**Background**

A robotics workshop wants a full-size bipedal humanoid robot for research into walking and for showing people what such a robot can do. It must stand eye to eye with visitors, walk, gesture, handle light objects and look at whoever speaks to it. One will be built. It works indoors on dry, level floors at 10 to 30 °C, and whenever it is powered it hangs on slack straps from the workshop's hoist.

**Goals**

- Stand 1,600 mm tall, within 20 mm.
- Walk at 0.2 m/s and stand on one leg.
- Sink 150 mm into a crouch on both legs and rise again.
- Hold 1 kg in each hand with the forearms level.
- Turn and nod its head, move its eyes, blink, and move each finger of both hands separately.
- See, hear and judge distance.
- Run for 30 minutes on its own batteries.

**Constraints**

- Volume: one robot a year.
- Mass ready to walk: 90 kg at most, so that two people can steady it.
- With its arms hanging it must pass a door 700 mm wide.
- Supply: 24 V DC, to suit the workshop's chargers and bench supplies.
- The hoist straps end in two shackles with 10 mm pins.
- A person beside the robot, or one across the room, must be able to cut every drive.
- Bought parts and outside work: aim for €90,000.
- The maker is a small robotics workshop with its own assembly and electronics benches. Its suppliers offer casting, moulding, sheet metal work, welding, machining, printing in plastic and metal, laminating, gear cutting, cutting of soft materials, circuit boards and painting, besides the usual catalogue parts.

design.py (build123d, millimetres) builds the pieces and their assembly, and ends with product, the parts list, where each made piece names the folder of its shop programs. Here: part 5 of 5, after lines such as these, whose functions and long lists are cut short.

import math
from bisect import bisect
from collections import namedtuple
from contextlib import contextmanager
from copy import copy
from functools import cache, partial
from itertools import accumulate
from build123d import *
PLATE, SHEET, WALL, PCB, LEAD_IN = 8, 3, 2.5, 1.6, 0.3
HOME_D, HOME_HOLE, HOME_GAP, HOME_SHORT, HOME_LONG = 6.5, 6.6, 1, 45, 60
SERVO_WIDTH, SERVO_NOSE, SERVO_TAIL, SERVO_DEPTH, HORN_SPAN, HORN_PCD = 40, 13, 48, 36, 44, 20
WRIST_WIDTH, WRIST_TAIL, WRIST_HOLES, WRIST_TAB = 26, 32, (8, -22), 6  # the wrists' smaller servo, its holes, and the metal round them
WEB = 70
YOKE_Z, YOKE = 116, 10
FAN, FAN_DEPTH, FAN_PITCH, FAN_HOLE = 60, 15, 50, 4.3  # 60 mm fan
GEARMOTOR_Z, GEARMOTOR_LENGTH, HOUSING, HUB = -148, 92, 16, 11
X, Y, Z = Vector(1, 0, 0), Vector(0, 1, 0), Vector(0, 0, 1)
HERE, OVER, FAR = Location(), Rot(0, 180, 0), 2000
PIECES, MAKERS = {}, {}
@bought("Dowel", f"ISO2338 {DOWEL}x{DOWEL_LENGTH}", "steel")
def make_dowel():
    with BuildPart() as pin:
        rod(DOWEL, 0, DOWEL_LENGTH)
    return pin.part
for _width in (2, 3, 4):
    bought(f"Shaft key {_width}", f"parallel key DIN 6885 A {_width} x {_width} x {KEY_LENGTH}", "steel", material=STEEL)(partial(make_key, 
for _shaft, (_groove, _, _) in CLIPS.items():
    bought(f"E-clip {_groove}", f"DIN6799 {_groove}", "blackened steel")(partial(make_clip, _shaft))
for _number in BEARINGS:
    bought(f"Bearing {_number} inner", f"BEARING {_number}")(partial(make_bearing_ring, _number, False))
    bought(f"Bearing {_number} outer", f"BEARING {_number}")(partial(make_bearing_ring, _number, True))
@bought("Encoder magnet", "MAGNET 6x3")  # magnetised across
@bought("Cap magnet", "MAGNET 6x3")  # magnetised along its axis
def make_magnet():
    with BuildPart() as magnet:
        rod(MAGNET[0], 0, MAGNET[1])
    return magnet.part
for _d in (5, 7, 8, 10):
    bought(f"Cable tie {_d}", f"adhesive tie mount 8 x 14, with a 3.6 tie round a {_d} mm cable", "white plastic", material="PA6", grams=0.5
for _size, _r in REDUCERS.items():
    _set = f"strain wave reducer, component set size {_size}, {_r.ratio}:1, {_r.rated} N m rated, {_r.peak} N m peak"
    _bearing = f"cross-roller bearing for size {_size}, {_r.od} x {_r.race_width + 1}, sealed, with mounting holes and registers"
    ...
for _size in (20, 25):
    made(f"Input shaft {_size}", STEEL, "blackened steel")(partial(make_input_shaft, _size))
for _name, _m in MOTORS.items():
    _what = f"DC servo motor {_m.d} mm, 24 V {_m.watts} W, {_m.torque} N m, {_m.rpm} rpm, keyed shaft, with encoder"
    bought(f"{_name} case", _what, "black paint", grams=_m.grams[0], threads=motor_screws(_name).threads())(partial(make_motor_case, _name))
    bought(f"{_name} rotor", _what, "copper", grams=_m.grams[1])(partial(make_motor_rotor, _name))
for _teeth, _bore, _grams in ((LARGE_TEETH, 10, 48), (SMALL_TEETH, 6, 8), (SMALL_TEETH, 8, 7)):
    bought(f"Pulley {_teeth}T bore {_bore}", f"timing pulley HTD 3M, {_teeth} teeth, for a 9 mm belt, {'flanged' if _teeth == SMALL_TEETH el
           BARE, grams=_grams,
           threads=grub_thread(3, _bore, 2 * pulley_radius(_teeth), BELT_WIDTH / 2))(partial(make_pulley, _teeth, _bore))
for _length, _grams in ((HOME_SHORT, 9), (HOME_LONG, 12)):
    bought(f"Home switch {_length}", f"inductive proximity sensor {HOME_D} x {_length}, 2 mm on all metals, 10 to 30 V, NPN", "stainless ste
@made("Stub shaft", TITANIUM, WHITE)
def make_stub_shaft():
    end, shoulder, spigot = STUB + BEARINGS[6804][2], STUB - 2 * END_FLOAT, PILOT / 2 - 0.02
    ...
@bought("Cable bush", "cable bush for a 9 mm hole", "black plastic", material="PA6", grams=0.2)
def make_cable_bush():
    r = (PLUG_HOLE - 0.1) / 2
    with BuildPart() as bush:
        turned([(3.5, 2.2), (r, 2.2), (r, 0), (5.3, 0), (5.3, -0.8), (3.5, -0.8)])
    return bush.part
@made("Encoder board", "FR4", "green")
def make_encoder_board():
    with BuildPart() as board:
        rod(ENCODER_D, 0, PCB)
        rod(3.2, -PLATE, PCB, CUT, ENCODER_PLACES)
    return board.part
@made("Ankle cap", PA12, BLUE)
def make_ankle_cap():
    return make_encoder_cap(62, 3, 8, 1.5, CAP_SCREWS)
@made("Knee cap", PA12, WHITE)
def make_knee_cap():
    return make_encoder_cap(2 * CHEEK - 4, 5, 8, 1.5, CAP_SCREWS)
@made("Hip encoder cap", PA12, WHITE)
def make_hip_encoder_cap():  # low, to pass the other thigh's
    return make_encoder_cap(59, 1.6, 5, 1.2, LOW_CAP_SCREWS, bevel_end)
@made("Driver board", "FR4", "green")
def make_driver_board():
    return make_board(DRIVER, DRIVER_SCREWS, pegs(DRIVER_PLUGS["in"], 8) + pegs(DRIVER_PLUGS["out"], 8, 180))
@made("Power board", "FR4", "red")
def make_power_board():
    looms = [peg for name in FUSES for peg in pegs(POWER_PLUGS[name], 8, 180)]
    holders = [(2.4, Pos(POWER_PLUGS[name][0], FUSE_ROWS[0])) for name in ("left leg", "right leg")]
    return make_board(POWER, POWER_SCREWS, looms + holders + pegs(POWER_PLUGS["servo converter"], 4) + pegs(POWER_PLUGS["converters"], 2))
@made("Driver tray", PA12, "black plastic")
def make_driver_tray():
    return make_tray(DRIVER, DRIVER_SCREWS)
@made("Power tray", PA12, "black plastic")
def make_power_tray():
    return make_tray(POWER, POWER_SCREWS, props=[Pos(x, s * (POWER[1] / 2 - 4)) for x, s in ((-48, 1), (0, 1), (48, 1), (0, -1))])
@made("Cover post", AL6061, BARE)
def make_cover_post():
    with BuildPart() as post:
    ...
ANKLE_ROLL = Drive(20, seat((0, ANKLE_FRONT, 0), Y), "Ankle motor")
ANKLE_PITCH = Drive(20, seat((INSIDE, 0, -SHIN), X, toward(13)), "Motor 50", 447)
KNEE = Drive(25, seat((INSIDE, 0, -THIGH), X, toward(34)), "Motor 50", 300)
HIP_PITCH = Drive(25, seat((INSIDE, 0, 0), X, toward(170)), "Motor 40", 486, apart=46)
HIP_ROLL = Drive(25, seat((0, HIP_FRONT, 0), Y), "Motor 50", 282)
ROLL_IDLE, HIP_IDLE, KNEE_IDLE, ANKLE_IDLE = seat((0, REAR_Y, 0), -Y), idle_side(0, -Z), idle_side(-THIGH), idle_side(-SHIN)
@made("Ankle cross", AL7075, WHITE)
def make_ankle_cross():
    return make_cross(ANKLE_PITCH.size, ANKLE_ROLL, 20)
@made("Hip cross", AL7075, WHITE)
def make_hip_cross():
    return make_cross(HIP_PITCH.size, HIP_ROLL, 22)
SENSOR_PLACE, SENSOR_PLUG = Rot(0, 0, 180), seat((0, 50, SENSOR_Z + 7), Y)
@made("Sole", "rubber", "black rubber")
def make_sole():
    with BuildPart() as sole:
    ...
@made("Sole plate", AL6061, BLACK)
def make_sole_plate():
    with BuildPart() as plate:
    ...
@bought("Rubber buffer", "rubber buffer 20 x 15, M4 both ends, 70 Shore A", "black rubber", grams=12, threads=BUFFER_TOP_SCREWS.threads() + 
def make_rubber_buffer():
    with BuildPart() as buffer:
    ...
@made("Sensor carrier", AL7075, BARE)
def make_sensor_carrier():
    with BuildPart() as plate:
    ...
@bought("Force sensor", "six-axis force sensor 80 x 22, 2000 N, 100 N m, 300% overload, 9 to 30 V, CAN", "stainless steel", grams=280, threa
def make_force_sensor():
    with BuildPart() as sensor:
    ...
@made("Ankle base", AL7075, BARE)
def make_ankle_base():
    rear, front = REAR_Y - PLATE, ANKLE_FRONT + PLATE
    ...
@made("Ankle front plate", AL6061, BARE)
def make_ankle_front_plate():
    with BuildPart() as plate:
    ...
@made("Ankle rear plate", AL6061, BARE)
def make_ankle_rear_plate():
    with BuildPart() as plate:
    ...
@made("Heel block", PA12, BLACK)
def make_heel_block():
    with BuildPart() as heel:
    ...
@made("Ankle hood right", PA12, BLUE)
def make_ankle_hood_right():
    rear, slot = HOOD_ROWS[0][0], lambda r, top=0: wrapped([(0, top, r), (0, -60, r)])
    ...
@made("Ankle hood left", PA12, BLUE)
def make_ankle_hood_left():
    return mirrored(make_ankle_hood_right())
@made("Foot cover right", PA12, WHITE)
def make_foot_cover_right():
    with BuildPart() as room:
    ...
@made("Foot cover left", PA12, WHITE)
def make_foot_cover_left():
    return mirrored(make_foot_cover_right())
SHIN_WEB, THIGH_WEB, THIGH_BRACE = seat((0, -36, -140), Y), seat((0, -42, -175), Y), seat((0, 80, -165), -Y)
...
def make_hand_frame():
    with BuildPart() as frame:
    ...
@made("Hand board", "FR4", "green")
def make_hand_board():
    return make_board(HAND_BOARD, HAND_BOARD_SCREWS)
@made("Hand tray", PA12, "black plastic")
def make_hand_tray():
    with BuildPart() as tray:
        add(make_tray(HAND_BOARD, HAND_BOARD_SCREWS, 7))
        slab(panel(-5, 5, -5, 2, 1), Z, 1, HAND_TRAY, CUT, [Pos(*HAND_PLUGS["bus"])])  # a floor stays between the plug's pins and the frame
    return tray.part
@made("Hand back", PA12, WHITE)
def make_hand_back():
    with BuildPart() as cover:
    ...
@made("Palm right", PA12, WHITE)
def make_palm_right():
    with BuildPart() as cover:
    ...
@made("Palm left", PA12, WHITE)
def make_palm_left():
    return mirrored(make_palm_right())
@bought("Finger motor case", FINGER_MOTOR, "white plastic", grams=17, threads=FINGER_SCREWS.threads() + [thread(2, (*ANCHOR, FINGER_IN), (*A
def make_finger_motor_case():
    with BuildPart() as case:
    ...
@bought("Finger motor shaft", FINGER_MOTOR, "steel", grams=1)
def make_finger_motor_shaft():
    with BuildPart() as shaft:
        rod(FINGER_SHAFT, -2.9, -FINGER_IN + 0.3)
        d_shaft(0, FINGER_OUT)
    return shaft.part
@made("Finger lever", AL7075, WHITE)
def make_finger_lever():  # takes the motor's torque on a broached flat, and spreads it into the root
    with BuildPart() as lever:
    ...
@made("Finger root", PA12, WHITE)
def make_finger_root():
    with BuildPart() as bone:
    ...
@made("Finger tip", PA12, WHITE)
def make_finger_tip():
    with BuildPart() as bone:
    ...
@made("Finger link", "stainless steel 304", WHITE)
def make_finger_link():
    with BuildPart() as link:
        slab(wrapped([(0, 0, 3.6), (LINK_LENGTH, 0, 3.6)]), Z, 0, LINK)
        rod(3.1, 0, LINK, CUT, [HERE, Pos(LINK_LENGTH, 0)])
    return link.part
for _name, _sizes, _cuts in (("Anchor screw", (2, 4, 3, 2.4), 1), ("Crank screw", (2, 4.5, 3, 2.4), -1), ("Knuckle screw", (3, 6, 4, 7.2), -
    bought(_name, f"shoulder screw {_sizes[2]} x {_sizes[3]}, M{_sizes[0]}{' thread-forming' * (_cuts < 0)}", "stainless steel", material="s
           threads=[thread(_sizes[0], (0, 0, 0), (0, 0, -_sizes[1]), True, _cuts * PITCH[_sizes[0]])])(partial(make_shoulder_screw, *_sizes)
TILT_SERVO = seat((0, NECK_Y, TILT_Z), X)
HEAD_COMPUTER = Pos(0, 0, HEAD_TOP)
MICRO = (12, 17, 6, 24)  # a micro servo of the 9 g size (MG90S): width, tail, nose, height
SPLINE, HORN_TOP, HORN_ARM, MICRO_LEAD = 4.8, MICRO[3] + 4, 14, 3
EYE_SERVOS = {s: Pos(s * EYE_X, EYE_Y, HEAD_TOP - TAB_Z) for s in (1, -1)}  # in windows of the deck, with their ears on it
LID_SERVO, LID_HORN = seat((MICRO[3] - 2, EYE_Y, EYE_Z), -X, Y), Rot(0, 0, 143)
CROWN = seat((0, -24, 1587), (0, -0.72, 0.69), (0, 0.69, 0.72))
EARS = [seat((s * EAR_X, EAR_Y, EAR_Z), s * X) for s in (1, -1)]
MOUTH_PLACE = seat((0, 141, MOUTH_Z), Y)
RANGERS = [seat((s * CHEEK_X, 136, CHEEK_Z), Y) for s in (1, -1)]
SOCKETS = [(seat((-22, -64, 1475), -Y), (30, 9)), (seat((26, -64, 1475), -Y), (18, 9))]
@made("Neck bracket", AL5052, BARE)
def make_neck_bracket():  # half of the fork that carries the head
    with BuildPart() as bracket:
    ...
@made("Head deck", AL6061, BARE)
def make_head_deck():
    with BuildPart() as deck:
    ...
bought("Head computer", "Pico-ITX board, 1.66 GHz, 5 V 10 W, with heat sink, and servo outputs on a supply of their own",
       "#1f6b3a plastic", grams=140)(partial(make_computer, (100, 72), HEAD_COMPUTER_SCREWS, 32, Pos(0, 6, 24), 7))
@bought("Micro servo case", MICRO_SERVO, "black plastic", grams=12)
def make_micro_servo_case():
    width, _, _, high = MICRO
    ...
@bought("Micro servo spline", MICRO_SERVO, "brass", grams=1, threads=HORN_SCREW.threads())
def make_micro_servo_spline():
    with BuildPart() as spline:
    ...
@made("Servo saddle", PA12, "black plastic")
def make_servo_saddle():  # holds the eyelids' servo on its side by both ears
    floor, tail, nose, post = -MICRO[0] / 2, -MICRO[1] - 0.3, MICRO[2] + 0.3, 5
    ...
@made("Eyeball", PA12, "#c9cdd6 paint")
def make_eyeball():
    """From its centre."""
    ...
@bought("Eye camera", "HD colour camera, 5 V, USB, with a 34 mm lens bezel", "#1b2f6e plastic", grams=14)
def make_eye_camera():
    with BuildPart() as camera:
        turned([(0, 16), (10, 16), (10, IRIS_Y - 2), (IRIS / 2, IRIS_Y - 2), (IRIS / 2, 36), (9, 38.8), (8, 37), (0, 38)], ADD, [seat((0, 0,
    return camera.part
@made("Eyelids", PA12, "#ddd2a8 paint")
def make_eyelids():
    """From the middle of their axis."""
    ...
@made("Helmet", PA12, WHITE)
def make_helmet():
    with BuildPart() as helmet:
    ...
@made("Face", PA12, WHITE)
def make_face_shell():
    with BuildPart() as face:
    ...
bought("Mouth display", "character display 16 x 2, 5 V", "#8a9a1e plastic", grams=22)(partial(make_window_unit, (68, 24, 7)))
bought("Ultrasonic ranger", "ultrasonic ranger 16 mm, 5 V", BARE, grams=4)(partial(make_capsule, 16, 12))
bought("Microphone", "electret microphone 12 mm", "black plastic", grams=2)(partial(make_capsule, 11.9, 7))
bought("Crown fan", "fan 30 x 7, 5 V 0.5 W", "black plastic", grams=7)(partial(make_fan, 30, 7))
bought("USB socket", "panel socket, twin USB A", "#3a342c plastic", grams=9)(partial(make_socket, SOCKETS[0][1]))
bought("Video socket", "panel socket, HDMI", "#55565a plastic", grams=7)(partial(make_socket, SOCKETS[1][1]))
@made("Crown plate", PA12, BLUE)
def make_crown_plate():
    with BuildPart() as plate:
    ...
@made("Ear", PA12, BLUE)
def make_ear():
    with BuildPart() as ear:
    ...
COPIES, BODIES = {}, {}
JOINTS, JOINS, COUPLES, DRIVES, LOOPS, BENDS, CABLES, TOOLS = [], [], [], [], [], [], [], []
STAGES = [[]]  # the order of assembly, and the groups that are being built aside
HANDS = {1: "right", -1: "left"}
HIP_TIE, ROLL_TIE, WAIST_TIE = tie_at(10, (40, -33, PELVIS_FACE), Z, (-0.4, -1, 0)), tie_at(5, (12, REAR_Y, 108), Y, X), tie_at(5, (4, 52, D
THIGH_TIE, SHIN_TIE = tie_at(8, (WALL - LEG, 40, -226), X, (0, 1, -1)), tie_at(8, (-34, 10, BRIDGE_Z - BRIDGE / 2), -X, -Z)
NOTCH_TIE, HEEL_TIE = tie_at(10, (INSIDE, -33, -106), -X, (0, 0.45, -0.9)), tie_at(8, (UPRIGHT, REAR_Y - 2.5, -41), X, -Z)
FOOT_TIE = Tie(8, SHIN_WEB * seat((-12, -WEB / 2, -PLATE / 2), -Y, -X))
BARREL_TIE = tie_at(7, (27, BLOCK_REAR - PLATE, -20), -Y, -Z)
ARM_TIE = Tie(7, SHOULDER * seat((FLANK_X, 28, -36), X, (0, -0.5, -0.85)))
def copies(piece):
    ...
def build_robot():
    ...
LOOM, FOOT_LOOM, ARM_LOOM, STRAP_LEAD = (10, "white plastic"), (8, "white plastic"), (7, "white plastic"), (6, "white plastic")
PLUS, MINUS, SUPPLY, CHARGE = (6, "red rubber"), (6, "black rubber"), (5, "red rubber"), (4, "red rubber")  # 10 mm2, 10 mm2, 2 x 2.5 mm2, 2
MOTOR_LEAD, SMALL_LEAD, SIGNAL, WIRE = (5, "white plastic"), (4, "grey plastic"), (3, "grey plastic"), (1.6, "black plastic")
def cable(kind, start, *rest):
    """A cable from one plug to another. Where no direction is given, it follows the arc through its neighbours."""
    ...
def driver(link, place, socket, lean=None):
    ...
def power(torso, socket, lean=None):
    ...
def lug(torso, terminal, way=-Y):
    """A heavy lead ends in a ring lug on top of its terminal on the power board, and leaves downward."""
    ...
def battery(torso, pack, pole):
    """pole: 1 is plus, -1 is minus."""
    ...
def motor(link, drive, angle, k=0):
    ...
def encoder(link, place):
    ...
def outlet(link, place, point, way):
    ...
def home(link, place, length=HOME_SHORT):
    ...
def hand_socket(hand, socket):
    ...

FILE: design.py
def wire_leg(torso, pelvis, yoke, thigh, shin, foot):
    """Each loom is tied on both sides of its joint and hangs in a loop between: 430 long at the hip, whose whole range asks 370, and 260 at the ankle,
    which asks 243. A driver's two loom sockets are wired alike, so each loom takes the one that it reaches best."""
    cable(LOOM, driver(pelvis, PELVIS_DRIVER, "out", (-0.6, 0.8, -0.05)), pelvis.by((40, 63, 946), (51, 4, 929)), pelvis.held(HIP_TIE), pelvis.by((18, -99, 851), (7, -90, 823)),
          thigh.by((-73, -71, 65), (-21, -71, -49), (39, -49, -67)), thigh.held(NOTCH_TIE), thigh.by((52, -15, -130), (-26, 5, -151)),
          driver(thigh, THIGH_DRIVER, "out", (-0.75, 0.6, 0.2)))  # hip loom
    cable(LOOM, power(torso, "right leg", (0, 1.05, -0.1)), torso.by((34, 87, 1202), (19, -1, 1177), (19, -55, 1067), (9, 29, 1038)),
          driver(pelvis, PELVIS_DRIVER, "in"))  # trunk loom
    cable(FOOT_LOOM, driver(thigh, THIGH_DRIVER, "in"), thigh.held(THIGH_TIE), shin.by((-43, 53, 61), (-63, 15, -8), (-53, 0, -22), (-33, 2, -51), (-38, 8, -76)), shin.held(SHIN_TIE),
          shin.by((-45, 5, -117)), driver(shin, SHIN_DRIVER, "out", (-0.4, 0.8, 0.45)))  # knee loom
    cable(FOOT_LOOM, driver(shin, SHIN_DRIVER, "in", (-0.5, -0.85, -0.15)), shin.by((-42, -6, -161)), shin.held(FOOT_TIE),
          shin.by((35, -41, -192), (45, -52, -234), (56, -116, -295)), foot.by((46, -67, -28)), foot.held(HEEL_TIE), foot.by((41, -61, -58), (30, -55, -68)),
          outlet(foot, SENSOR_PLACE * SENSOR_PLUG, (4.5, 0, 0), X))  # to the force sensor
    cable(STRAP_LEAD, outlet(yoke, YOKE_REAR_SCREWS.places[-1], (3.5, 0, YOKE + 3), X), yoke.by((60, -99, 141), (47, -126, 104), (57, -91, 28)), thigh.by((9, -33, -93)),
          outlet(thigh, THIGH_WEB, (-10, WEB / 2, -PLATE / 2), Y))  # earth strap
    cable(MOTOR_LEAD, driver(pelvis, PELVIS_DRIVER, "motor A"), pelvis.by((53, -6, 947), (38, -45, 931), (39, -54, 925)), motor(pelvis, HIP_YAW, 180))  # hip yaw
    cable(SIGNAL, driver(pelvis, PELVIS_DRIVER, "sensor A"), pelvis.by((80, 66, 942)), home(pelvis, HIP_HOME, HOME_LONG))  # hip yaw
    cable(MOTOR_LEAD, driver(pelvis, PELVIS_DRIVER, "motor B"), pelvis.by((48, 1, 957), (44, -50, 927)), yoke.by((-43, -37, 116)), yoke.held(ROLL_TIE), yoke.by((38, -30, 96)),
          motor(yoke, HIP_ROLL, 90))  # hip roll
    cable(SIGNAL, driver(pelvis, PELVIS_DRIVER, "sensor B"), pelvis.by((63, 55, 947), (28, -49, 911), (74, -40, 783)), encoder(yoke, ROLL_IDLE))  # hip roll
    cable(MOTOR_LEAD, driver(thigh, THIGH_DRIVER, "motor A"), thigh.by((-50, 40, -152), (-28, 23, -124)), motor(thigh, HIP_PITCH, 180))  # hip pitch
    cable(MOTOR_LEAD, motor(thigh, HIP_PITCH, 0), thigh.by((-11, 37, -203)), motor(thigh, HIP_PITCH, 0, 1))  # hip pitch, second motor
    cable(MOTOR_LEAD, driver(thigh, THIGH_DRIVER, "motor B"), thigh.by((-7, 19, -233), (35, 48, -279)), motor(thigh, KNEE, 240))  # knee
    cable(SIGNAL, driver(thigh, THIGH_DRIVER, "sensor A"), thigh.by((-46, 8, -105)), encoder(thigh, HIP_IDLE))  # hip pitch
    cable(SIGNAL, driver(thigh, THIGH_DRIVER, "sensor B"), thigh.by((-59, -8, -165)), encoder(thigh, KNEE_IDLE))  # knee
    cable(MOTOR_LEAD, driver(shin, SHIN_DRIVER, "motor B"), shin.by((-48, 39, -119), (-65, 64, -89), (-36, 79, -53), (-10, 68, -88)), motor(shin, ANKLE_PITCH, 0))  # ankle pitch
    cable(MOTOR_LEAD, driver(shin, SHIN_DRIVER, "motor A"), shin.by((-55, 24, -214)), foot.by((-48, 22, 11), (-54, 34, -51), (-15, 67, -61), (-5, 103, -71)),
          motor(foot, ANKLE_ROLL, 180))  # ankle roll
    cable(SIGNAL, driver(shin, SHIN_DRIVER, "sensor B"), shin.by((-57, 0, -131)), encoder(shin, ANKLE_IDLE))  # ankle pitch
    cable(SIGNAL, driver(shin, SHIN_DRIVER, "sensor A"), shin.by((-55, -2, -226)), foot.by((-57, -26, -1), (-45, -43, -41), (-19, -45, -22), (-16, -37, 15)), encoder(foot, ROLL_IDLE))  # ankle roll


def wire_arm(torso, yoke, barrel, upper, forearm, hub, cuff, hand, side):
    cable(ARM_LOOM, driver(upper, ARM_DRIVERS[0], "out", (0.6, 0.8, -0.15)), upper.by((-14, 54, -105), (43, 30, -88), (53, 11, -127)),
          driver(upper, ARM_DRIVERS[1], "in"))  # between the drivers
    cable(SMALL_LEAD, driver(upper, ARM_DRIVERS[1], "motor B"), upper.by((45, -7, -146)), motor(upper, ARM_TWIST, 0))  # arm twist
    cable(SMALL_LEAD, driver(upper, ARM_DRIVERS[0], "motor A", (-0.9, 0.4, -0.15)), upper.by((-39, -4, -197)), motor(upper, ELBOW, 0))  # elbow
    cable(SIGNAL, driver(upper, ARM_DRIVERS[1], "sensor B"), upper.by((34, 6, -126)), home(upper, TWIST_HOME))  # arm twist
    cable(SIGNAL, driver(upper, ARM_DRIVERS[0], "sensor A"), upper.by((-45, -17, -185), (-33, -1, -227), (-29, 17, -251)), home(upper, ELBOW_HOME))  # elbow
    cable(SIGNAL, driver(upper, ARM_DRIVERS[0], "sensor B"), upper.by((-30, -25, -227), (-26, -32, -281), (-25, -1, -316)), forearm.by((-25, -12, -60)), home(forearm, FOREARM_HOME))  # forearm twist
    cable(SMALL_LEAD, driver(upper, ARM_DRIVERS[0], "motor B", (-0.85, 0.5, -0.1)), upper.by((-33, 20, -232), (-26, 31, -266)), forearm.by((-26, 13, -48), (-35, -4, -83), (-21, -34, -78)),
          outlet(forearm, HERE, (0, -14, GEARMOTOR_Z + GEARMOTOR_LENGTH - 4), -Y))  # forearm twist
    cable(SIGNAL, outlet(hub, WRIST_TILT, (0, SERVO_NOSE, 0), Y), hub.by((0, 32, -216)), cuff.by((23, 24, -224), (28, 9, -230)),
          outlet(cuff, WRIST_BEND, (WRIST_WIDTH / 2, -22, 0), X))  # on to the second wrist servo
    cable(SIGNAL, outlet(cuff, WRIST_BEND, (WRIST_WIDTH / 2, -12, 0), X), cuff.by((26, 1, -254)), hand.by((17, 6, -17), (-7, 13, -23), (-17, 23, -37), (-5, 22, -54)), hand_socket(hand, "bus"))  # hand
    cable(WIRE, hand_socket(hand, 0), hand.by((-8, 14, -60)), outlet(hand, FINGERS[0], (-36, 5, 0), Y))  # finger
    cable(WIRE, hand_socket(hand, 1), hand.by((-8, 3, -48)), outlet(hand, FINGERS[1], (-36, 5, 0), Y))  # finger
    cable(WIRE, hand_socket(hand, 2), hand.by((-14, -1, -47)), outlet(hand, FINGERS[2], (-36, 5, 0), Y))  # finger
    cable(WIRE, hand_socket(hand, 3), hand.by((-8, -11, -64)), outlet(hand, FINGERS[3], (-36, 5, 0), Y))  # finger
    if side > 0:
        cable(ARM_LOOM, power(torso, "right arm", (-1, 0.2, 0)), torso.by((113, 77, 1181), (59, 32, 1211), (46, 56, 1248), (107, 63, 1264)), torso.held(ARM_TIE),
              torso.by((137, 4, 1209), (147, -13, 1216), (156, -21, 1232)), yoke.by((-87, -37, -17), (-83, -64, -9), (-65, -78, -8), (-31, -70, -1)), barrel.by((-5, -56, 18)), barrel.held(BARREL_TIE),
              barrel.by((-1, -61, -56), (-45, -50, -50)), upper.by((-59, -10, -63)), driver(upper, ARM_DRIVERS[0], "in", (0.9, -0.45, -0.05)))  # arm loom
        cable(SMALL_LEAD, driver(upper, ARM_DRIVERS[1], "motor A"), barrel.by((42, 29, -109), (45, 7, -27), (27, -11, -37)), motor(barrel, SHOULDER_ROLL, 180))  # shoulder roll
        cable(SIGNAL, driver(upper, ARM_DRIVERS[1], "sensor A"), upper.by((34, -8, -114)), barrel.by((31, -61, -8)), encoder(barrel, SHOULDER_IDLE))  # shoulder roll
        cable(SMALL_LEAD, driver(upper, ARM_DRIVERS[1], "out"), upper.by((41, -17, -200), (7, -34, -229), (-21, -33, -266), (-26, -14, -311)), forearm.by((-25, -14, -72), (-33, -3, -164)),
              hub.by((-33, 21, -172), (-20, 30, -184)), outlet(hub, WRIST_TILT, (0, SERVO_NOSE, -8), Y))  # wrist and hand
        cable(WIRE, hand_socket(hand, 4), hand.by((0, 13, -59)), outlet(hand, THUMBS[side], (-36, 5, 0), Y))  # thumb
    else:
        cable(ARM_LOOM, power(torso, "right arm", (-1, 0.15, -0.05)), torso.by((111, 85, 1179), (68, 32, 1215), (64, 39, 1256), (115, 52, 1266)), torso.held(ARM_TIE),
              torso.by((138, 0, 1206), (144, -14, 1212), (155, -25, 1239)), yoke.by((-87, -35, -19), (-84, -59, -9), (-73, -72, -9), (-28, -67, 2)), barrel.by((-21, -61, 10), (2, -50, 16)), barrel.held(BARREL_TIE),
              barrel.by((-10, -57, -101)), upper.by((-16, -54, -129)), driver(upper, ARM_DRIVERS[0], "in", (0.7, -0.7, -0.1)))  # arm loom
        cable(SMALL_LEAD, driver(upper, ARM_DRIVERS[1], "motor A"), upper.by((49, 17, -130)), barrel.by((-45, 32, -53), (-42, -2, -32), (-20, -15, -36)), motor(barrel, SHOULDER_ROLL, 180))  # shoulder roll
        cable(SIGNAL, driver(upper, ARM_DRIVERS[1], "sensor A"), upper.by((35, 2, -117)), barrel.by((-22, -56, 13)), encoder(barrel, SHOULDER_IDLE))  # shoulder roll
        cable(SMALL_LEAD, driver(upper, ARM_DRIVERS[1], "out"), upper.by((41, -18, -200), (8, -35, -229), (-21, -33, -266), (-26, -15, -310)), forearm.by((-26, -19, -71), (-28, 1, -151)),
              hub.by((30, 26, -174), (20, 30, -184)), outlet(hub, WRIST_TILT, (0, SERVO_NOSE, 8), Y))  # wrist and hand
        cable(WIRE, hand_socket(hand, 4), hand.by((-6, 11, -66), (-24, -14, -58)), outlet(hand, THUMBS[side], (-36, 5, 0), Y))  # thumb


def wire_trunk(pelvis, torso, neck, head):
    cable(PLUS, battery(torso, 0, 1), torso.by((153, -3, 1174), (102, -37, 1195)), outlet(torso, FUSE, (-15, 0, 24), Z))  # battery to fuse
    cable(MINUS, battery(torso, 0, -1), torso.by((152, -2, 1166), (109, -25, 1187), (-99, 39, 1191), (-153, 15, 1175)), battery(torso, 1, 1))  # the batteries in series
    cable(MINUS, battery(torso, 1, -1), torso.by((-154, 80, 1090)), lug(torso, "minus"))  # return
    cable(PLUS, outlet(torso, FUSE, (15, 0, 24), Z), torso.by((-64, -43, 1267), (-80, -61, 1339)), outlet(torso, KEY_PLACE, (-15, 0, -29), -X))  # fuse to key
    cable(PLUS, outlet(torso, KEY_PLACE, (15, 0, -29), X), torso.by((36, -67, 1268), (-1, -53, 1243), (-9, 35, 1168)),
          outlet(torso, CONTACTOR, (-10, 0, 60), Z))  # key to contactor
    cable(PLUS, outlet(torso, CONTACTOR, (10, 3, 57), Y), torso.by((19, 66, 1136), (27, 73, 1125), (28, 77, 1109), (8, 93, 1091)), lug(torso, "plus"))  # drive rail
    cable(PLUS, outlet(torso, CONTACTOR, (-10, 3, 57), Y), torso.by((2, 71, 1134), (10, 78, 1115), (5, 82, 1098), (-15, 100, 1092)), lug(torso, "key"))  # logic rail
    cable(ARM_LOOM, power(torso, "chest", (-0.85, 0.5, 0.15)), torso.by((51, 131, 1191)), driver(torso, CHEST_DRIVERS[0], "in", (0.65, 0.75, 0.15)))  # chest loom
    cable(ARM_LOOM, driver(torso, CHEST_DRIVERS[0], "out", (0.55, 0.45, 0.7)), torso.by((42, 143, 1184)),
          driver(torso, CHEST_DRIVERS[1], "in", (0.95, -0.25, -0.05)))  # between the drivers
    cable(ARM_LOOM, outlet(torso, SERVO_CONVERTER, (28, 0, 12), X), torso.by((-107, 71, 1064)), power(torso, "servo converter", (0.9, 0.25, 0.35)))  # 24 V there, 12 V back
    cable(SUPPLY, outlet(torso, RESISTOR, (25, 0, 8), X), torso.by((85, 108, 1075), (67, 137, 1100), (37, 141, 1107)), power(torso, "resistor"))  # brake resistor
    cable(SIGNAL, outlet(torso, RESISTOR, (15, 0, 16), (1, 0, 1)), torso.by((100, 60, 1060), (76, 117, 1082)), power(torso, "thermal"))  # its thermal switch
    cable(SIGNAL, outlet(torso, STOP_PLACE, (0, 0, -28), -Z), torso.by((-2, -97, 1315), (-19, -30, 1231), (-17, 53, 1157), (-45, 89, 1092), (-41, 126, 1085)),
          power(torso, "stop"))  # stop loop
    cable(SMALL_LEAD, outlet(torso, RADIO, (18, 0, 10), X), torso.by((65, 5, 1330), (-37, 86, 1219), (-78, 129, 1158)), power(torso, "radio"))  # radio stop
    cable(SIGNAL, outlet(torso, CONTACTOR, (0, -21, 40), -Y), torso.by((-31, 14, 1095), (-20, 75, 1092), (-42, 120, 1108)), power(torso, "coil"))  # contactor coil
    cable(SIGNAL, outlet(torso, IMU, (0, 0, 16), Z), torso.by((-11, 0, 1117), (-23, 29, 1116), (-36, 66, 1107), (-54, 84, 1096), (-66, 118, 1094)),
          power(torso, "inertial"))  # CAN
    cable(MOTOR_LEAD, outlet(torso, COMPUTERS[1], (0, -78, 18), Z), torso.by((-32, 75, 1101), (-22, 111, 1088), (-43, 139, 1105)),
          power(torso, "host"))  # four CAN buses, reset, and the rail's three reports
    cable(SUPPLY, power(torso, "converters"), torso.by((-98, 142, 1169), (14, 62, 1233), (42, 40, 1265)), outlet(torso, CONVERTERS[0], (18, -12, 20), Z))  # 24 V
    cable(SUPPLY, outlet(torso, CONVERTERS[0], (-18, -12, 20), Z), torso.by((-4, 46, 1280)), outlet(torso, CONVERTERS[1], (18, -12, 20), Z))  # 24 V
    cable(SUPPLY, outlet(torso, CONVERTERS[0], (18, 12, 20), Z), torso.by((65, -9, 1280)), outlet(torso, COMPUTERS[1], (-60, 40, 6.6), Z))  # 12 V
    cable(SUPPLY, outlet(torso, CONVERTERS[0], (6, 12, 20), Z), torso.by((92, -84, 1279), (84, -124, 1248)), outlet(torso, COMPUTERS[0], (72, 40, 6.6), Z))  # 12 V
    cable(SIGNAL, outlet(torso, COMPUTERS[1], (60, 60, 12.6), Z), torso.by((-86, -58, 1265), (-88, -112, 1263)), outlet(torso, COMPUTERS[0], (-70, 60, 6.6), Z))  # Ethernet
    cable(MOTOR_LEAD, driver(torso, CHEST_DRIVERS[0], "motor A"), torso.by((67, 129, 1124)), motor(torso, WAIST_PITCH, 0))  # waist pitch
    cable(MOTOR_LEAD, driver(torso, CHEST_DRIVERS[0], "motor B"), torso.by((65, 145, 1183), (69, 129, 1108), (-11, 130, 1076), (-45, 94, 1070), (-41, 84, 1070), (1, 62, 1070)),
          torso.held(WAIST_TIE), torso.by((0, -2, 1066)), pelvis.by((-13, -48, 985)), motor(pelvis, WAIST_YAW, 180))  # waist yaw
    cable(SIGNAL, driver(torso, CHEST_DRIVERS[0], "sensor A"), torso.by((102, 122, 1210), (85, 124, 1143), (22, 114, 1094), (-43, 82, 1063), (-48, 53, 1051), (-51, 21, 1040)),
          encoder(torso, WAIST_IDLE))  # waist pitch
    cable(SMALL_LEAD, driver(torso, CHEST_DRIVERS[1], "motor A"), torso.by((-67, 144, 1209), (-51, 106, 1216), (-47, 98, 1229)),
          motor(torso, SHOULDER_PITCH, 180))  # right shoulder pitch
    cable(SMALL_LEAD, driver(torso, CHEST_DRIVERS[1], "motor B"), torso.by((-122, 132, 1191), (-132, 69, 1230), (-71, 6, 1223)),
          motor(torso.facing(-1), SHOULDER_PITCH, 180))  # left shoulder pitch
    cable(SIGNAL, driver(torso, CHEST_DRIVERS[1], "sensor A"), torso.by((-62, 122, 1253), (-36, 90, 1262)), home(torso, SHOULDER * FLANK_HOMES[0]))  # right shoulder pitch
    cable(SIGNAL, driver(torso, CHEST_DRIVERS[1], "sensor B"), torso.by((-133, 112, 1262), (-135, 75, 1267), (-96, 45, 1272)),
          home(torso.facing(-1), SHOULDER * FLANK_HOMES[0]))  # left shoulder pitch
    cable(SIGNAL, driver(pelvis.facing(-1), PELVIS_DRIVER, "sensor B"), pelvis.by((-26, 51, 961), (-41, 37, 935), (-42, 52, 916), (-40, 48, 894), (-35, 40, 893)),
          home(pelvis, WAIST_HOME, HOME_LONG))  # waist yaw
    cable(WIRE, outlet(torso, GRILLE_PLACE * FANS[0], (0, 0, -15), -Z), outlet(torso, COMPUTERS[0], (-40, 60, 6.6), Z))  # fan
    cable(WIRE, outlet(torso, GRILLE_PLACE * FANS[1], (0, 0, -15), -Z), outlet(torso, COMPUTERS[0], (40, 60, 6.6), Z))  # fan
    for place in COMPUTERS:
        cable(WIRE, outlet(torso, place * COOLER, (-FAN / 2, 20, FAN_DEPTH / 2), -X), outlet(torso, place, (-48, 26, 6.6), Z))  # board fan
    cable(SIGNAL, outlet(torso, AERIALS[0], (0, 0, -16), -Z), outlet(torso, COMPUTERS[0], (50, 72, 6.6), Z))  # antenna
    cable(SIGNAL, outlet(torso, AERIALS[1], (0, 0, -16), -Z), outlet(torso, COMPUTERS[0], (-50, 72, 6.6), Z))  # antenna
    cable(SIGNAL, outlet(torso, DISPLAY_PLACE, (0, 0, -8), -Z), torso.by((9, 73, 1217)), outlet(torso, COMPUTERS[1], (-31, -78, 18), Z))  # USB
    cable(SIGNAL, outlet(torso, DEPTH_PLACE, (0, 0, -16), -Z), torso.by((-6, 90, 1258)), outlet(torso, COMPUTERS[1], (31, -78, 18), Z))  # USB
    cable(SMALL_LEAD, power(torso, "neck"), torso.by((77, 144, 1140), (45, 97, 1197), (36, 53, 1290)), outlet(torso, PAN_SERVO, (0, SERVO_NOSE, -8), Y))  # neck pan
    cable(SIGNAL, outlet(torso, PAN_SERVO, (8, SERVO_NOSE, 4), Y), neck.by((50, -6, 1434)), outlet(neck, TILT_SERVO, (-SERVO_WIDTH / 2, -24, 0), -X))  # neck tilt
    cable(MOTOR_LEAD, outlet(torso, CONVERTERS[1], (0, 12, 20), Z), torso.by((1, 39, 1348)), head.by((-2, 58, 1470), (-24, 36, 1517)),
          outlet(head, HEAD_COMPUTER, (-42, 16, 6.6), Z))  # head loom
    cable(SIGNAL, outlet(torso, COMPUTERS[1], (-30, 72, 6.6), Z), torso.by((60, -14, 1256), (13, 44, 1339), (11, 45, 1355)), head.by((-29, 19, 1513)),
          outlet(head, HEAD_COMPUTER, (-42, -8, 6.6), Z))  # Ethernet
    cable(SIGNAL, power(torso, "eyes"), torso.by((46, 99, 1212), (4, 52, 1273), (-9, 47, 1331)), head.by((-15, 67, 1496), (-25, 46, 1514)),
          outlet(head, HEAD_COMPUTER, (-34, 20, 6.6), Z))  # 5 V for the eye servos
    cable(PLUS, outlet(torso, KEY_PLACE, (-8, 13, -29), (-0.6, 1, 0)), torso.by((-15, -107, 1344)), outlet(torso, CHARGE_FUSE, (-10, -8, 9), -Y))  # to the charge fuse
    cable(CHARGE, outlet(torso, CHARGE_PLACE, (-3, 0, -15), -Z), torso.by((38, -65, 1344)), outlet(torso, CHARGE_FUSE, (17, 0, 10), X))  # charge
    cable(CHARGE, outlet(torso, CHARGE_PLACE, (3, 0, -15), -Z), torso.by((41, -63, 1126), (30, 77, 1093), (30, 95, 1092)), lug(torso, "minus", (-0.7, -1, 0.2)))  # charge return

def wire_head(head, eyes):
    right, left = eyes[1], eyes[-1]
    cable(WIRE, outlet(head, EYE_SERVOS[1], (0, -MICRO[1], MICRO_LEAD), -Y), outlet(head, HEAD_COMPUTER, (24, 31, 6.6), Z))  # eye servo
    cable(WIRE, outlet(head, EYE_SERVOS[-1], (0, -MICRO[1], MICRO_LEAD), -Y), outlet(head, HEAD_COMPUTER, (-24, 31, 6.6), Z))  # eye servo
    cable(WIRE, outlet(head, LID_SERVO, (0, -MICRO[1], MICRO_LEAD), -Y), head.by((18, 73, 1499)), outlet(head, HEAD_COMPUTER, (8, 31, 6.6), Z))  # eyelid servo
    cable(WIRE, outlet(right, HERE, (0, 16, 0), -Y), head.by((24, 107, 1504)), outlet(head, HEAD_COMPUTER, (16, 31, 6.6), Z))  # camera
    cable(WIRE, outlet(left, HERE, (0, 16, 0), -Y), head.by((-8, 109, 1510)), outlet(head, HEAD_COMPUTER, (-16, 31, 6.6), Z))  # camera
    cable(SIGNAL, outlet(head, MOUTH_PLACE, (0, 0, -7), -Z), head.by((-4, 39, 1510)), outlet(head, HEAD_COMPUTER, (-4, 30, 6.6), Z))  # mouth
    cable(WIRE, outlet(head, RANGERS[0], (0, 0, -12), -Z), head.by((51, 75, 1480)), outlet(head, HEAD_COMPUTER, (40, 22, 6.6), Z))  # ranger
    cable(WIRE, outlet(head, RANGERS[1], (0, 0, -12), -Z), head.by((-50, 77, 1480)), outlet(head, HEAD_COMPUTER, (-40, 24, 6.6), Z))  # ranger
    cable(WIRE, outlet(head, EARS[0], (0, 0, -7), -Z), head.by((62, 59, 1486)), outlet(head, HEAD_COMPUTER, (44, 4, 6.6), Z))  # microphone
    cable(WIRE, outlet(head, EARS[1], (0, 0, -7), -Z), head.by((-70, 56, 1483)), outlet(head, HEAD_COMPUTER, (-44, 4, 6.6), Z))  # microphone
    cable(WIRE, outlet(head, CROWN, (15.5, 0, -7), -Z), outlet(head, HEAD_COMPUTER, (24, -14, 6.6), Z))  # fan
    cable(WIRE, outlet(head, CROWN, (-15.5, 0, -7), -Z), outlet(head, HEAD_COMPUTER, (-24, -14, 6.6), Z))  # fan
    cable(SIGNAL, outlet(head, SOCKETS[0][0], (0, 0, -14), -Z), head.by((-85, -22, 1490)), outlet(head, HEAD_COMPUTER, (-22, -29, 17), Z))  # socket
    cable(SIGNAL, outlet(head, SOCKETS[1][0], (0, 0, -14), -Z), head.by((-41, -39, 1501)), outlet(head, HEAD_COMPUTER, (26, -29, 17), Z))  # socket


def limb(side, **moves):
    return {f"{HANDS[side]} {joint.replace('_', ' ')}": angle for joint, angle in moves.items()}


def stride(side, lift):
    leg = limb(side, hip_yaw=6 * lift, hip_roll=4 * lift, hip_pitch=36 * lift, knee=54 * lift, ankle_pitch=18 * lift, ankle_roll=-4 * lift)
    arms = {**limb(side, shoulder_pitch=-12 * lift, shoulder_roll=8 * lift), **limb(-side, shoulder_pitch=32 * lift, shoulder_roll=8 * lift, elbow=-25 * lift)}
    return {**leg, **arms, "waist yaw": -10 * side * lift}


def greet(raised, swing):
    right = limb(1, shoulder_pitch=65 * raised, shoulder_roll=30 * raised, arm_twist=20 * swing, elbow=20 * raised * swing, forearm_twist=60 * raised, wrist_tilt=20 * swing, wrist=25 * swing, eye=10 * swing)
    left = limb(-1, shoulder_pitch=30 * raised, shoulder_roll=10 * raised, arm_twist=-15 * raised, elbow=-35 * raised, forearm_twist=-45 * raised, wrist_tilt=15 * swing, wrist=15 * swing, eye=10 * swing)
    head = {"waist pitch": 6 * raised, "neck pan": 25 * swing, "neck tilt": 8 * raised, "eyelids": 30 * (swing < 0)}
    return {**right, **left, **head}


STAND = {**stride(1, 0), **stride(-1, 0), **greet(0, 0)}
STEPS = [(stride(side, lift), 0.75) for side in HANDS for lift in (1, 0)]
SHOW = [{"move": {**STAND, **pose}, "seconds": seconds} for pose, seconds in (*STEPS, (greet(1, 1), 1.2), (greet(1, -1), 0.8), (STAND, 1.2))]

if __name__ == "__main__":
    build_robot()
    assembly = Compound(children=[
        *copies("Dowel"),  # Dowel
        *copies("Shaft key 2"),  # Shaft key 2
        *copies("Shaft key 3"),  # Shaft key 3
        *copies("Shaft key 4"),  # Shaft key 4
        *copies("E-clip 5"),  # E-clip 5
        *copies("E-clip 9"),  # E-clip 9
        *copies("Bearing 686 inner"),  # Bearing 686 inner
        *copies("Bearing 686 outer"),  # Bearing 686 outer
        *copies("Bearing 6800 inner"),  # Bearing 6800 inner
        *copies("Bearing 6800 outer"),  # Bearing 6800 outer
        *copies("Bearing 6804 inner"),  # Bearing 6804 inner
        *copies("Bearing 6804 outer"),  # Bearing 6804 outer
        *copies("Bearing 6805 inner"),  # Bearing 6805 inner
        *copies("Bearing 6805 outer"),  # Bearing 6805 outer
        *copies("Cap magnet"),  # Cap magnet
        *copies("Encoder magnet"),  # Encoder magnet
        *copies("Cable tie 5"),  # Cable tie 5
        *copies("Cable tie 7"),  # Cable tie 7
        *copies("Cable tie 8"),  # Cable tie 8
        *copies("Cable tie 10"),  # Cable tie 10
        *copies("Circular spline 17"),  # Circular spline 17
        *copies("Flexspline 17"),  # Flexspline 17
        *copies("Wave generator 17"),  # Wave generator 17
        *copies("Cross roller 17 outer"),  # Cross roller 17 outer
        *copies("Cross roller 17 inner"),  # Cross roller 17 inner
        *copies("Spacer 17"),  # Spacer 17
        *copies("Circular spline 20"),  # Circular spline 20
        *copies("Flexspline 20"),  # Flexspline 20
        *copies("Wave generator 20"),  # Wave generator 20
        *copies("Cross roller 20 outer"),  # Cross roller 20 outer
        *copies("Cross roller 20 inner"),  # Cross roller 20 inner
        *copies("Spacer 20"),  # Spacer 20
        *copies("Circular spline 25"),  # Circular spline 25
        *copies("Flexspline 25"),  # Flexspline 25
        *copies("Wave generator 25"),  # Wave generator 25
        *copies("Cross roller 25 outer"),  # Cross roller 25 outer
        *copies("Cross roller 25 inner"),  # Cross roller 25 inner
        *copies("Spacer 25"),  # Spacer 25
        *copies("Input shaft 20"),  # Input shaft 20
        *copies("Input shaft 25"),  # Input shaft 25
        *copies("Flat motor case"),  # Flat motor case
        *copies("Flat motor rotor"),  # Flat motor rotor
        *copies("Shoulder motor case"),  # Shoulder motor case
        *copies("Shoulder motor rotor"),  # Shoulder motor rotor
        *copies("Ankle motor case"),  # Ankle motor case
        *copies("Ankle motor rotor"),  # Ankle motor rotor
        *copies("Motor 40 case"),  # Motor 40 case
        *copies("Motor 40 rotor"),  # Motor 40 rotor
        *copies("Motor 50 case"),  # Motor 50 case
        *copies("Motor 50 rotor"),  # Motor 50 rotor
        *copies("Pulley 48T bore 10"),  # Pulley 48T bore 10
        *copies("Pulley 20T bore 6"),  # Pulley 20T bore 6
        *copies("Pulley 20T bore 8"),  # Pulley 20T bore 8
        *copies("Home switch 45"),  # Home switch 45
        *copies("Home switch 60"),  # Home switch 60
        *copies("Stub shaft"),  # Stub shaft
        *copies("Cable bush"),  # Cable bush
        *copies("Encoder board"),  # Encoder board
        *copies("Ankle cap"),  # Ankle cap
        *copies("Knee cap"),  # Knee cap
        *copies("Hip encoder cap"),  # Hip encoder cap
        *copies("Driver board"),  # Driver board
        *copies("Power board"),  # Power board
        *copies("Driver tray"),  # Driver tray
        *copies("Power tray"),  # Power tray
        *copies("Cover post"),  # Cover post
        *copies("Belt 447"),  # Belt 447
        *copies("Belt 300"),  # Belt 300
        *copies("Belt 486"),  # Belt 486
        *copies("Belt 282"),  # Belt 282
        *copies("Ankle cross"),  # Ankle cross
        *copies("Hip cross"),  # Hip cross
        *copies("Sole"),  # Sole
        *copies("Sole plate"),  # Sole plate
        *copies("Rubber buffer"),  # Rubber buffer
        *copies("Sensor carrier"),  # Sensor carrier
        *copies("Force sensor"),  # Force sensor
        *copies("Ankle base"),  # Ankle base
        *copies("Ankle front plate"),  # Ankle front plate
        *copies("Ankle rear plate"),  # Ankle rear plate
        *copies("Heel block"),  # Heel block
        *copies("Ankle hood right"),  # Ankle hood right
        *copies("Ankle hood left"),  # Ankle hood left
        *copies("Foot cover right"),  # Foot cover right
        *copies("Foot cover left"),  # Foot cover left
        *copies("Leg web"),  # Leg web
        *copies("Shin bridge"),  # Shin bridge
        *copies("Knee post"),  # Knee post
        *copies("Knee cover"),  # Knee cover
        *copies("Shin outer plate right"),  # Shin outer plate right
        *copies("Shin outer plate left"),  # Shin outer plate left
        *copies("Shin inner plate right"),  # Shin inner plate right
        *copies("Shin inner plate left"),  # Shin inner plate left
        *copies("Thigh outer plate right"),  # Thigh outer plate right
        *copies("Thigh outer plate left"),  # Thigh outer plate left
        *copies("Thigh inner plate right"),  # Thigh inner plate right
        *copies("Thigh inner plate left"),  # Thigh inner plate left
        *copies("Thigh front cover"),  # Thigh front cover
        *copies("Thigh rear cover"),  # Thigh rear cover
        *copies("Shin front cover"),  # Shin front cover
        *copies("Shin rear cover"),  # Shin rear cover
        *copies("Vent plug"),  # Vent plug
        *copies("Thigh side cover right"),  # Thigh side cover right
        *copies("Thigh side cover left"),  # Thigh side cover left
        *copies("Shin side cover right"),  # Shin side cover right
        *copies("Shin side cover left"),  # Shin side cover left
        *copies("Hip front plate"),  # Hip front plate
        *copies("Hip rear plate"),  # Hip rear plate
        *copies("Hip yoke"),  # Hip yoke
        *copies("Hip front cap"),  # Hip front cap
        *copies("Hip rear cap"),  # Hip rear cap
        *copies("Belt 339"),  # Belt 339
        *copies("Pelvis plate"),  # Pelvis plate
        *copies("Belt guard"),  # Belt guard
        *copies("Yaw belt cover"),  # Yaw belt cover
        *copies("Waist belt cover"),  # Waist belt cover
        *copies("Shell stay"),  # Shell stay
        *copies("Pelvis front shell"),  # Pelvis front shell
        *copies("Pelvis rear shell"),  # Pelvis rear shell
        *copies("Pelvis side panel"),  # Pelvis side panel
        *copies("Waist band"),  # Waist band
        *copies("Band hem"),  # Band hem
        *copies("Band tape"),  # Band tape
        *copies("Waist post"),  # Waist post
        *copies("Waist drive plate"),  # Waist drive plate
        *copies("Waist idle plate"),  # Waist idle plate
        *copies("Torso deck"),  # Torso deck
        *copies("Torso roof"),  # Torso roof
        *copies("Torso front plate"),  # Torso front plate
        *copies("Torso rear plate"),  # Torso rear plate
        *copies("Flank plate"),  # Flank plate
        *copies("Battery strap"),  # Battery strap
        *copies("Battery stop"),  # Battery stop
        *copies("Battery pad"),  # Battery pad
        *copies("Battery plug"),  # Battery plug
        *copies("Battery"),  # Battery
        *copies("Contactor"),  # Contactor
        *copies("Inertial sensor"),  # Inertial sensor
        *copies("Main fuse"),  # Main fuse
        *copies("Charge fuse"),  # Charge fuse
        *copies("Radio stop"),  # Radio stop
        *copies("Brake resistor"),  # Brake resistor
        *copies("Converter 12V"),  # Converter 12V
        *copies("Converter 5V"),  # Converter 5V
        *copies("Main board"),  # Main board
        *copies("Lifting eye"),  # Lifting eye
        *copies("Chest shell"),  # Chest shell
        *copies("Flank shell"),  # Flank shell
        *copies("Back shell"),  # Back shell
        *copies("Chest bezel"),  # Chest bezel
        *copies("Chest display"),  # Chest display
        *copies("Depth camera"),  # Depth camera
        *copies("Grille"),  # Grille
        *copies("Back fan"),  # Back fan
        *copies("Board fan"),  # Board fan
        *copies("Button screw M4x25"),  # Button screw M4x25
        *copies("Button screw M4x20"),  # Button screw M4x20
        *copies("Nut M4"),  # Nut M4
        *copies("Panel nut M30"),  # Panel nut M30
        *copies("Panel nut M16"),  # Panel nut M16
        *copies("Panel nut SMA"),  # Panel nut SMA
        *copies("Key isolator"),  # Key isolator
        *copies("Stop button"),  # Stop button
        *copies("Antenna"),  # Antenna
        *copies("Charge socket"),  # Charge socket
        *copies("Neck bellows"),  # Neck bellows
        *copies("Collar"),  # Collar
        *copies("Shoulder drive plate"),  # Shoulder drive plate
        *copies("Shoulder stub plate"),  # Shoulder stub plate
        *copies("Shoulder yoke"),  # Shoulder yoke
        *copies("Shoulder cap A"),  # Shoulder cap A
        *copies("Shoulder cap B"),  # Shoulder cap B
        *copies("Roll drive plate"),  # Roll drive plate
        *copies("Roll idle plate"),  # Roll idle plate
        *copies("Arm block"),  # Arm block
        *copies("Barrel outer cover"),  # Barrel outer cover
        *copies("Barrel inner cover"),  # Barrel inner cover
        *copies("Shoulder band"),  # Shoulder band
        *copies("Twist plate"),  # Twist plate
        *copies("Elbow plate"),  # Elbow plate
        *copies("Upper arm front cover"),  # Upper arm front cover
        *copies("Upper arm rear cover"),  # Upper arm rear cover
        *copies("Forearm bar"),  # Forearm bar
        *copies("Twist housing"),  # Twist housing
        *copies("Gearmotor case"),  # Gearmotor case
        *copies("Gearmotor shaft"),  # Gearmotor shaft
        *copies("Twist hub"),  # Twist hub
        *copies("Forearm cover"),  # Forearm cover
        *copies("Servo case"),  # Servo case
        *copies("Servo horns"),  # Servo horns
        *copies("Servo bracket"),  # Servo bracket
        *copies("Wrist servo case"),  # Wrist servo case
        *copies("Wrist servo horns"),  # Wrist servo horns
        *copies("Wrist bracket"),  # Wrist bracket
        *copies("Wrist cross"),  # Wrist cross
        *copies("Cuff half"),  # Cuff half
        *copies("Hand frame"),  # Hand frame
        *copies("Hand board"),  # Hand board
        *copies("Hand tray"),  # Hand tray
        *copies("Hand back"),  # Hand back
        *copies("Palm right"),  # Palm right
        *copies("Palm left"),  # Palm left
        *copies("Finger motor case"),  # Finger motor case
        *copies("Finger motor shaft"),  # Finger motor shaft
        *copies("Finger lever"),  # Finger lever
        *copies("Finger root"),  # Finger root
        *copies("Finger tip"),  # Finger tip
        *copies("Finger link"),  # Finger link
        *copies("Anchor screw"),  # Anchor screw
        *copies("Crank screw"),  # Crank screw
        *copies("Knuckle screw"),  # Knuckle screw
        *copies("Neck bracket"),  # Neck bracket
        *copies("Head deck"),  # Head deck
        *copies("Head computer"),  # Head computer
        *copies("Micro servo case"),  # Micro servo case
        *copies("Micro servo spline"),  # Micro servo spline
        *copies("Servo saddle"),  # Servo saddle
        *copies("Eyeball"),  # Eyeball
        *copies("Eye camera"),  # Eye camera
        *copies("Eyelids"),  # Eyelids
        *copies("Helmet"),  # Helmet
        *copies("Face"),  # Face
        *copies("Mouth display"),  # Mouth display
        *copies("Ultrasonic ranger"),  # Ultrasonic ranger
        *copies("Microphone"),  # Microphone
        *copies("Crown fan"),  # Crown fan
        *copies("USB socket"),  # USB socket
        *copies("Video socket"),  # Video socket
        *copies("Crown plate"),  # Crown plate
        *copies("Ear"),  # Ear
        *copies("Button screw M3x12"),  # Button screw M3x12
        *copies("Cap screw M6x30"),  # Cap screw M6x30
        *copies("Cap screw M4x50"),  # Cap screw M4x50
        *copies("Set screw M3x10"),  # Set screw M3x10
        *copies("Set screw M3x4"),  # Set screw M3x4
        *copies("Button screw M3x8"),  # Button screw M3x8
        *copies("Cap screw M5x25"),  # Cap screw M5x25
        *copies("Cap screw M3x45"),  # Cap screw M3x45
        *copies("Cap screw M3x12"),  # Cap screw M3x12
        *copies("Cap screw M5x16"),  # Cap screw M5x16
        *copies("Cap screw M4x16"),  # Cap screw M4x16
        *copies("Button screw M4x10"),  # Button screw M4x10
        *copies("Button screw M5x12"),  # Button screw M5x12
        *copies("Button screw M4x8"),  # Button screw M4x8
        *copies("Tapping screw 2.9x19"),  # Tapping screw 2.9x19
        *copies("Button screw M3x16"),  # Button screw M3x16
        *copies("Button screw M6x20"),  # Button screw M6x20
        *copies("Button screw M4x16"),  # Button screw M4x16
        *copies("Button screw M4x12"),  # Button screw M4x12
        *copies("Set screw M3x3"),  # Set screw M3x3
        *copies("Button screw M3x10"),  # Button screw M3x10
        *copies("Cap screw M4x20"),  # Cap screw M4x20
        *copies("Tapping screw 2.9x16"),  # Tapping screw 2.9x16
        *copies("Cap screw M4x12"),  # Cap screw M4x12
        *copies("Cap screw M2.5x16"),  # Cap screw M2.5x16
        *copies("Cap screw M5x20"),  # Cap screw M5x20
        *copies("Cap screw M4x25"),  # Cap screw M4x25
        *copies("Cap screw M3x40"),  # Cap screw M3x40
        *copies("Cap screw M3x10"),  # Cap screw M3x10
        *copies("Set screw M6x10"),  # Set screw M6x10
        *copies("Button screw M2.5x8"),  # Button screw M2.5x8
        *copies("Cap screw M2x6"),  # Cap screw M2x6
        *copies("Set screw M2.5x6"),  # Set screw M2.5x6
        *copies("Tapping screw 2.2x6.5"),  # Tapping screw 2.2x6.5
        *copies("Tapping screw 2.2x9.5"),  # Tapping screw 2.2x9.5
        *copies("Button screw M2.5x6"),  # Button screw M2.5x6
        *copies("Button screw M3x6"),  # Button screw M3x6
        *copies("Cap screw M3x30"),  # Cap screw M3x30
        *copies("Cap screw M2x8"),  # Cap screw M2x8
        *copies("Tapping screw 2.9x9.5"),  # Tapping screw 2.9x9.5
    ])
    product = {
        "name": "ATOM-7XP humanoid robot",
        "yearly": 1,

        "pieces": {name: PIECES[name] for name in COPIES},
        "bodies": BODIES,
        "joins": JOINS,
        "joints": JOINTS,
        "loops": LOOPS,
        "bends": BENDS,
        "couples": COUPLES,
        "drives": DRIVES,
        "tools": TOOLS,
        "balances": True,
        # Supply: two 12 V 16 Ah batteries in series, each on an XT90 plug at its outer end, the 80 A main fuse, the key isolator.
        #   The charge socket has a 10 A fuse of its own, ahead of the key.
        # Drive rail, 24 V 80 A: through the contactor to the power board, which fuses five looms: legs 40 A, chest 20 A, arms 15 A, each on two 23 A contacts.
        #   It also feeds the servo converter (15 A fuse; 12 V 20 A; 7.5 A fuses for each pair of wrist servos with its hand, and for the neck) and the eye servos (5 V 2 A).
        #   A relay fills the rail through 3.3 ohm, and the contactor's coil is held off until the rail is within 1.8 V of the batteries.
        #   From 27.5 V down to 26.5 a chopper turns what the motors generate into the brake resistor: 13.8 A, on a 20 A fuse.
        # Logic rail, 24 V, from the key: 15 A for the converters (12 V 20 A: main boards; 5 V 10 A: the head), and 5 A, shared through resetting
        #   fuses, for the drivers' logic with encoders and home switches, the force sensors, the inertial sensor, the radio stop and the stop loop.
        # Stop loop: the button, the radio stop's contact and the brake resistor's thermal switch in series with the contactor's coil. Each cuts all 43 drives,
        #   and a relay keeps them off until the main board resets it. That board reads the coil, the rail and the chopper, and so finds a welded contactor
        #   or a blown brake fuse. The drivers keep their counts and short their motors. There are no holding brakes: the hoist takes the weight.
        # A driver has two bridges, A and B, for 12 A steady and 24 A peak, each with a current amplifier. Each motor's lead carries its own encoder.
        # Each axis's signal lead comes from its joint encoder or, at the yaws, shoulder pitches, twists and elbows, from its home switch.
        #   Trunk loom: pelvis driver (hip yaw, hip roll). Hip loom: thigh driver (hip pitch, knee).
        #   Knee loom: shin driver (ankle roll, ankle pitch). Foot loom: force sensor.
        #   Chest loom: first chest driver (waist pitch, waist yaw, whose home switch the left pelvis driver reads), second chest driver (both shoulder pitches).
        #   Arm loom: first arm driver (elbow, forearm twist), second arm driver (shoulder roll, arm twist), both wrist servos, hand board (five fingers).
        #   Head loom and Ethernet: head computer (eye and lid servos, cameras, mouth, rangers, microphones, crown fans, sockets).
        #   Main boards: their own fans, back fans, antennas, chest display, depth camera, and four CAN buses of 1 Mbit/s, each a line with 120 ohm at both ends:
        #   each leg from the power board to its foot, the arms from hand to hand, the trunk from the second chest driver to the neck.
        "cables": CABLES,
        "order": STAGES[0],
        "show": SHOW,
        "spec": {"grams": 73000, "size": [None, None, 1600], "volts": 24},
    }
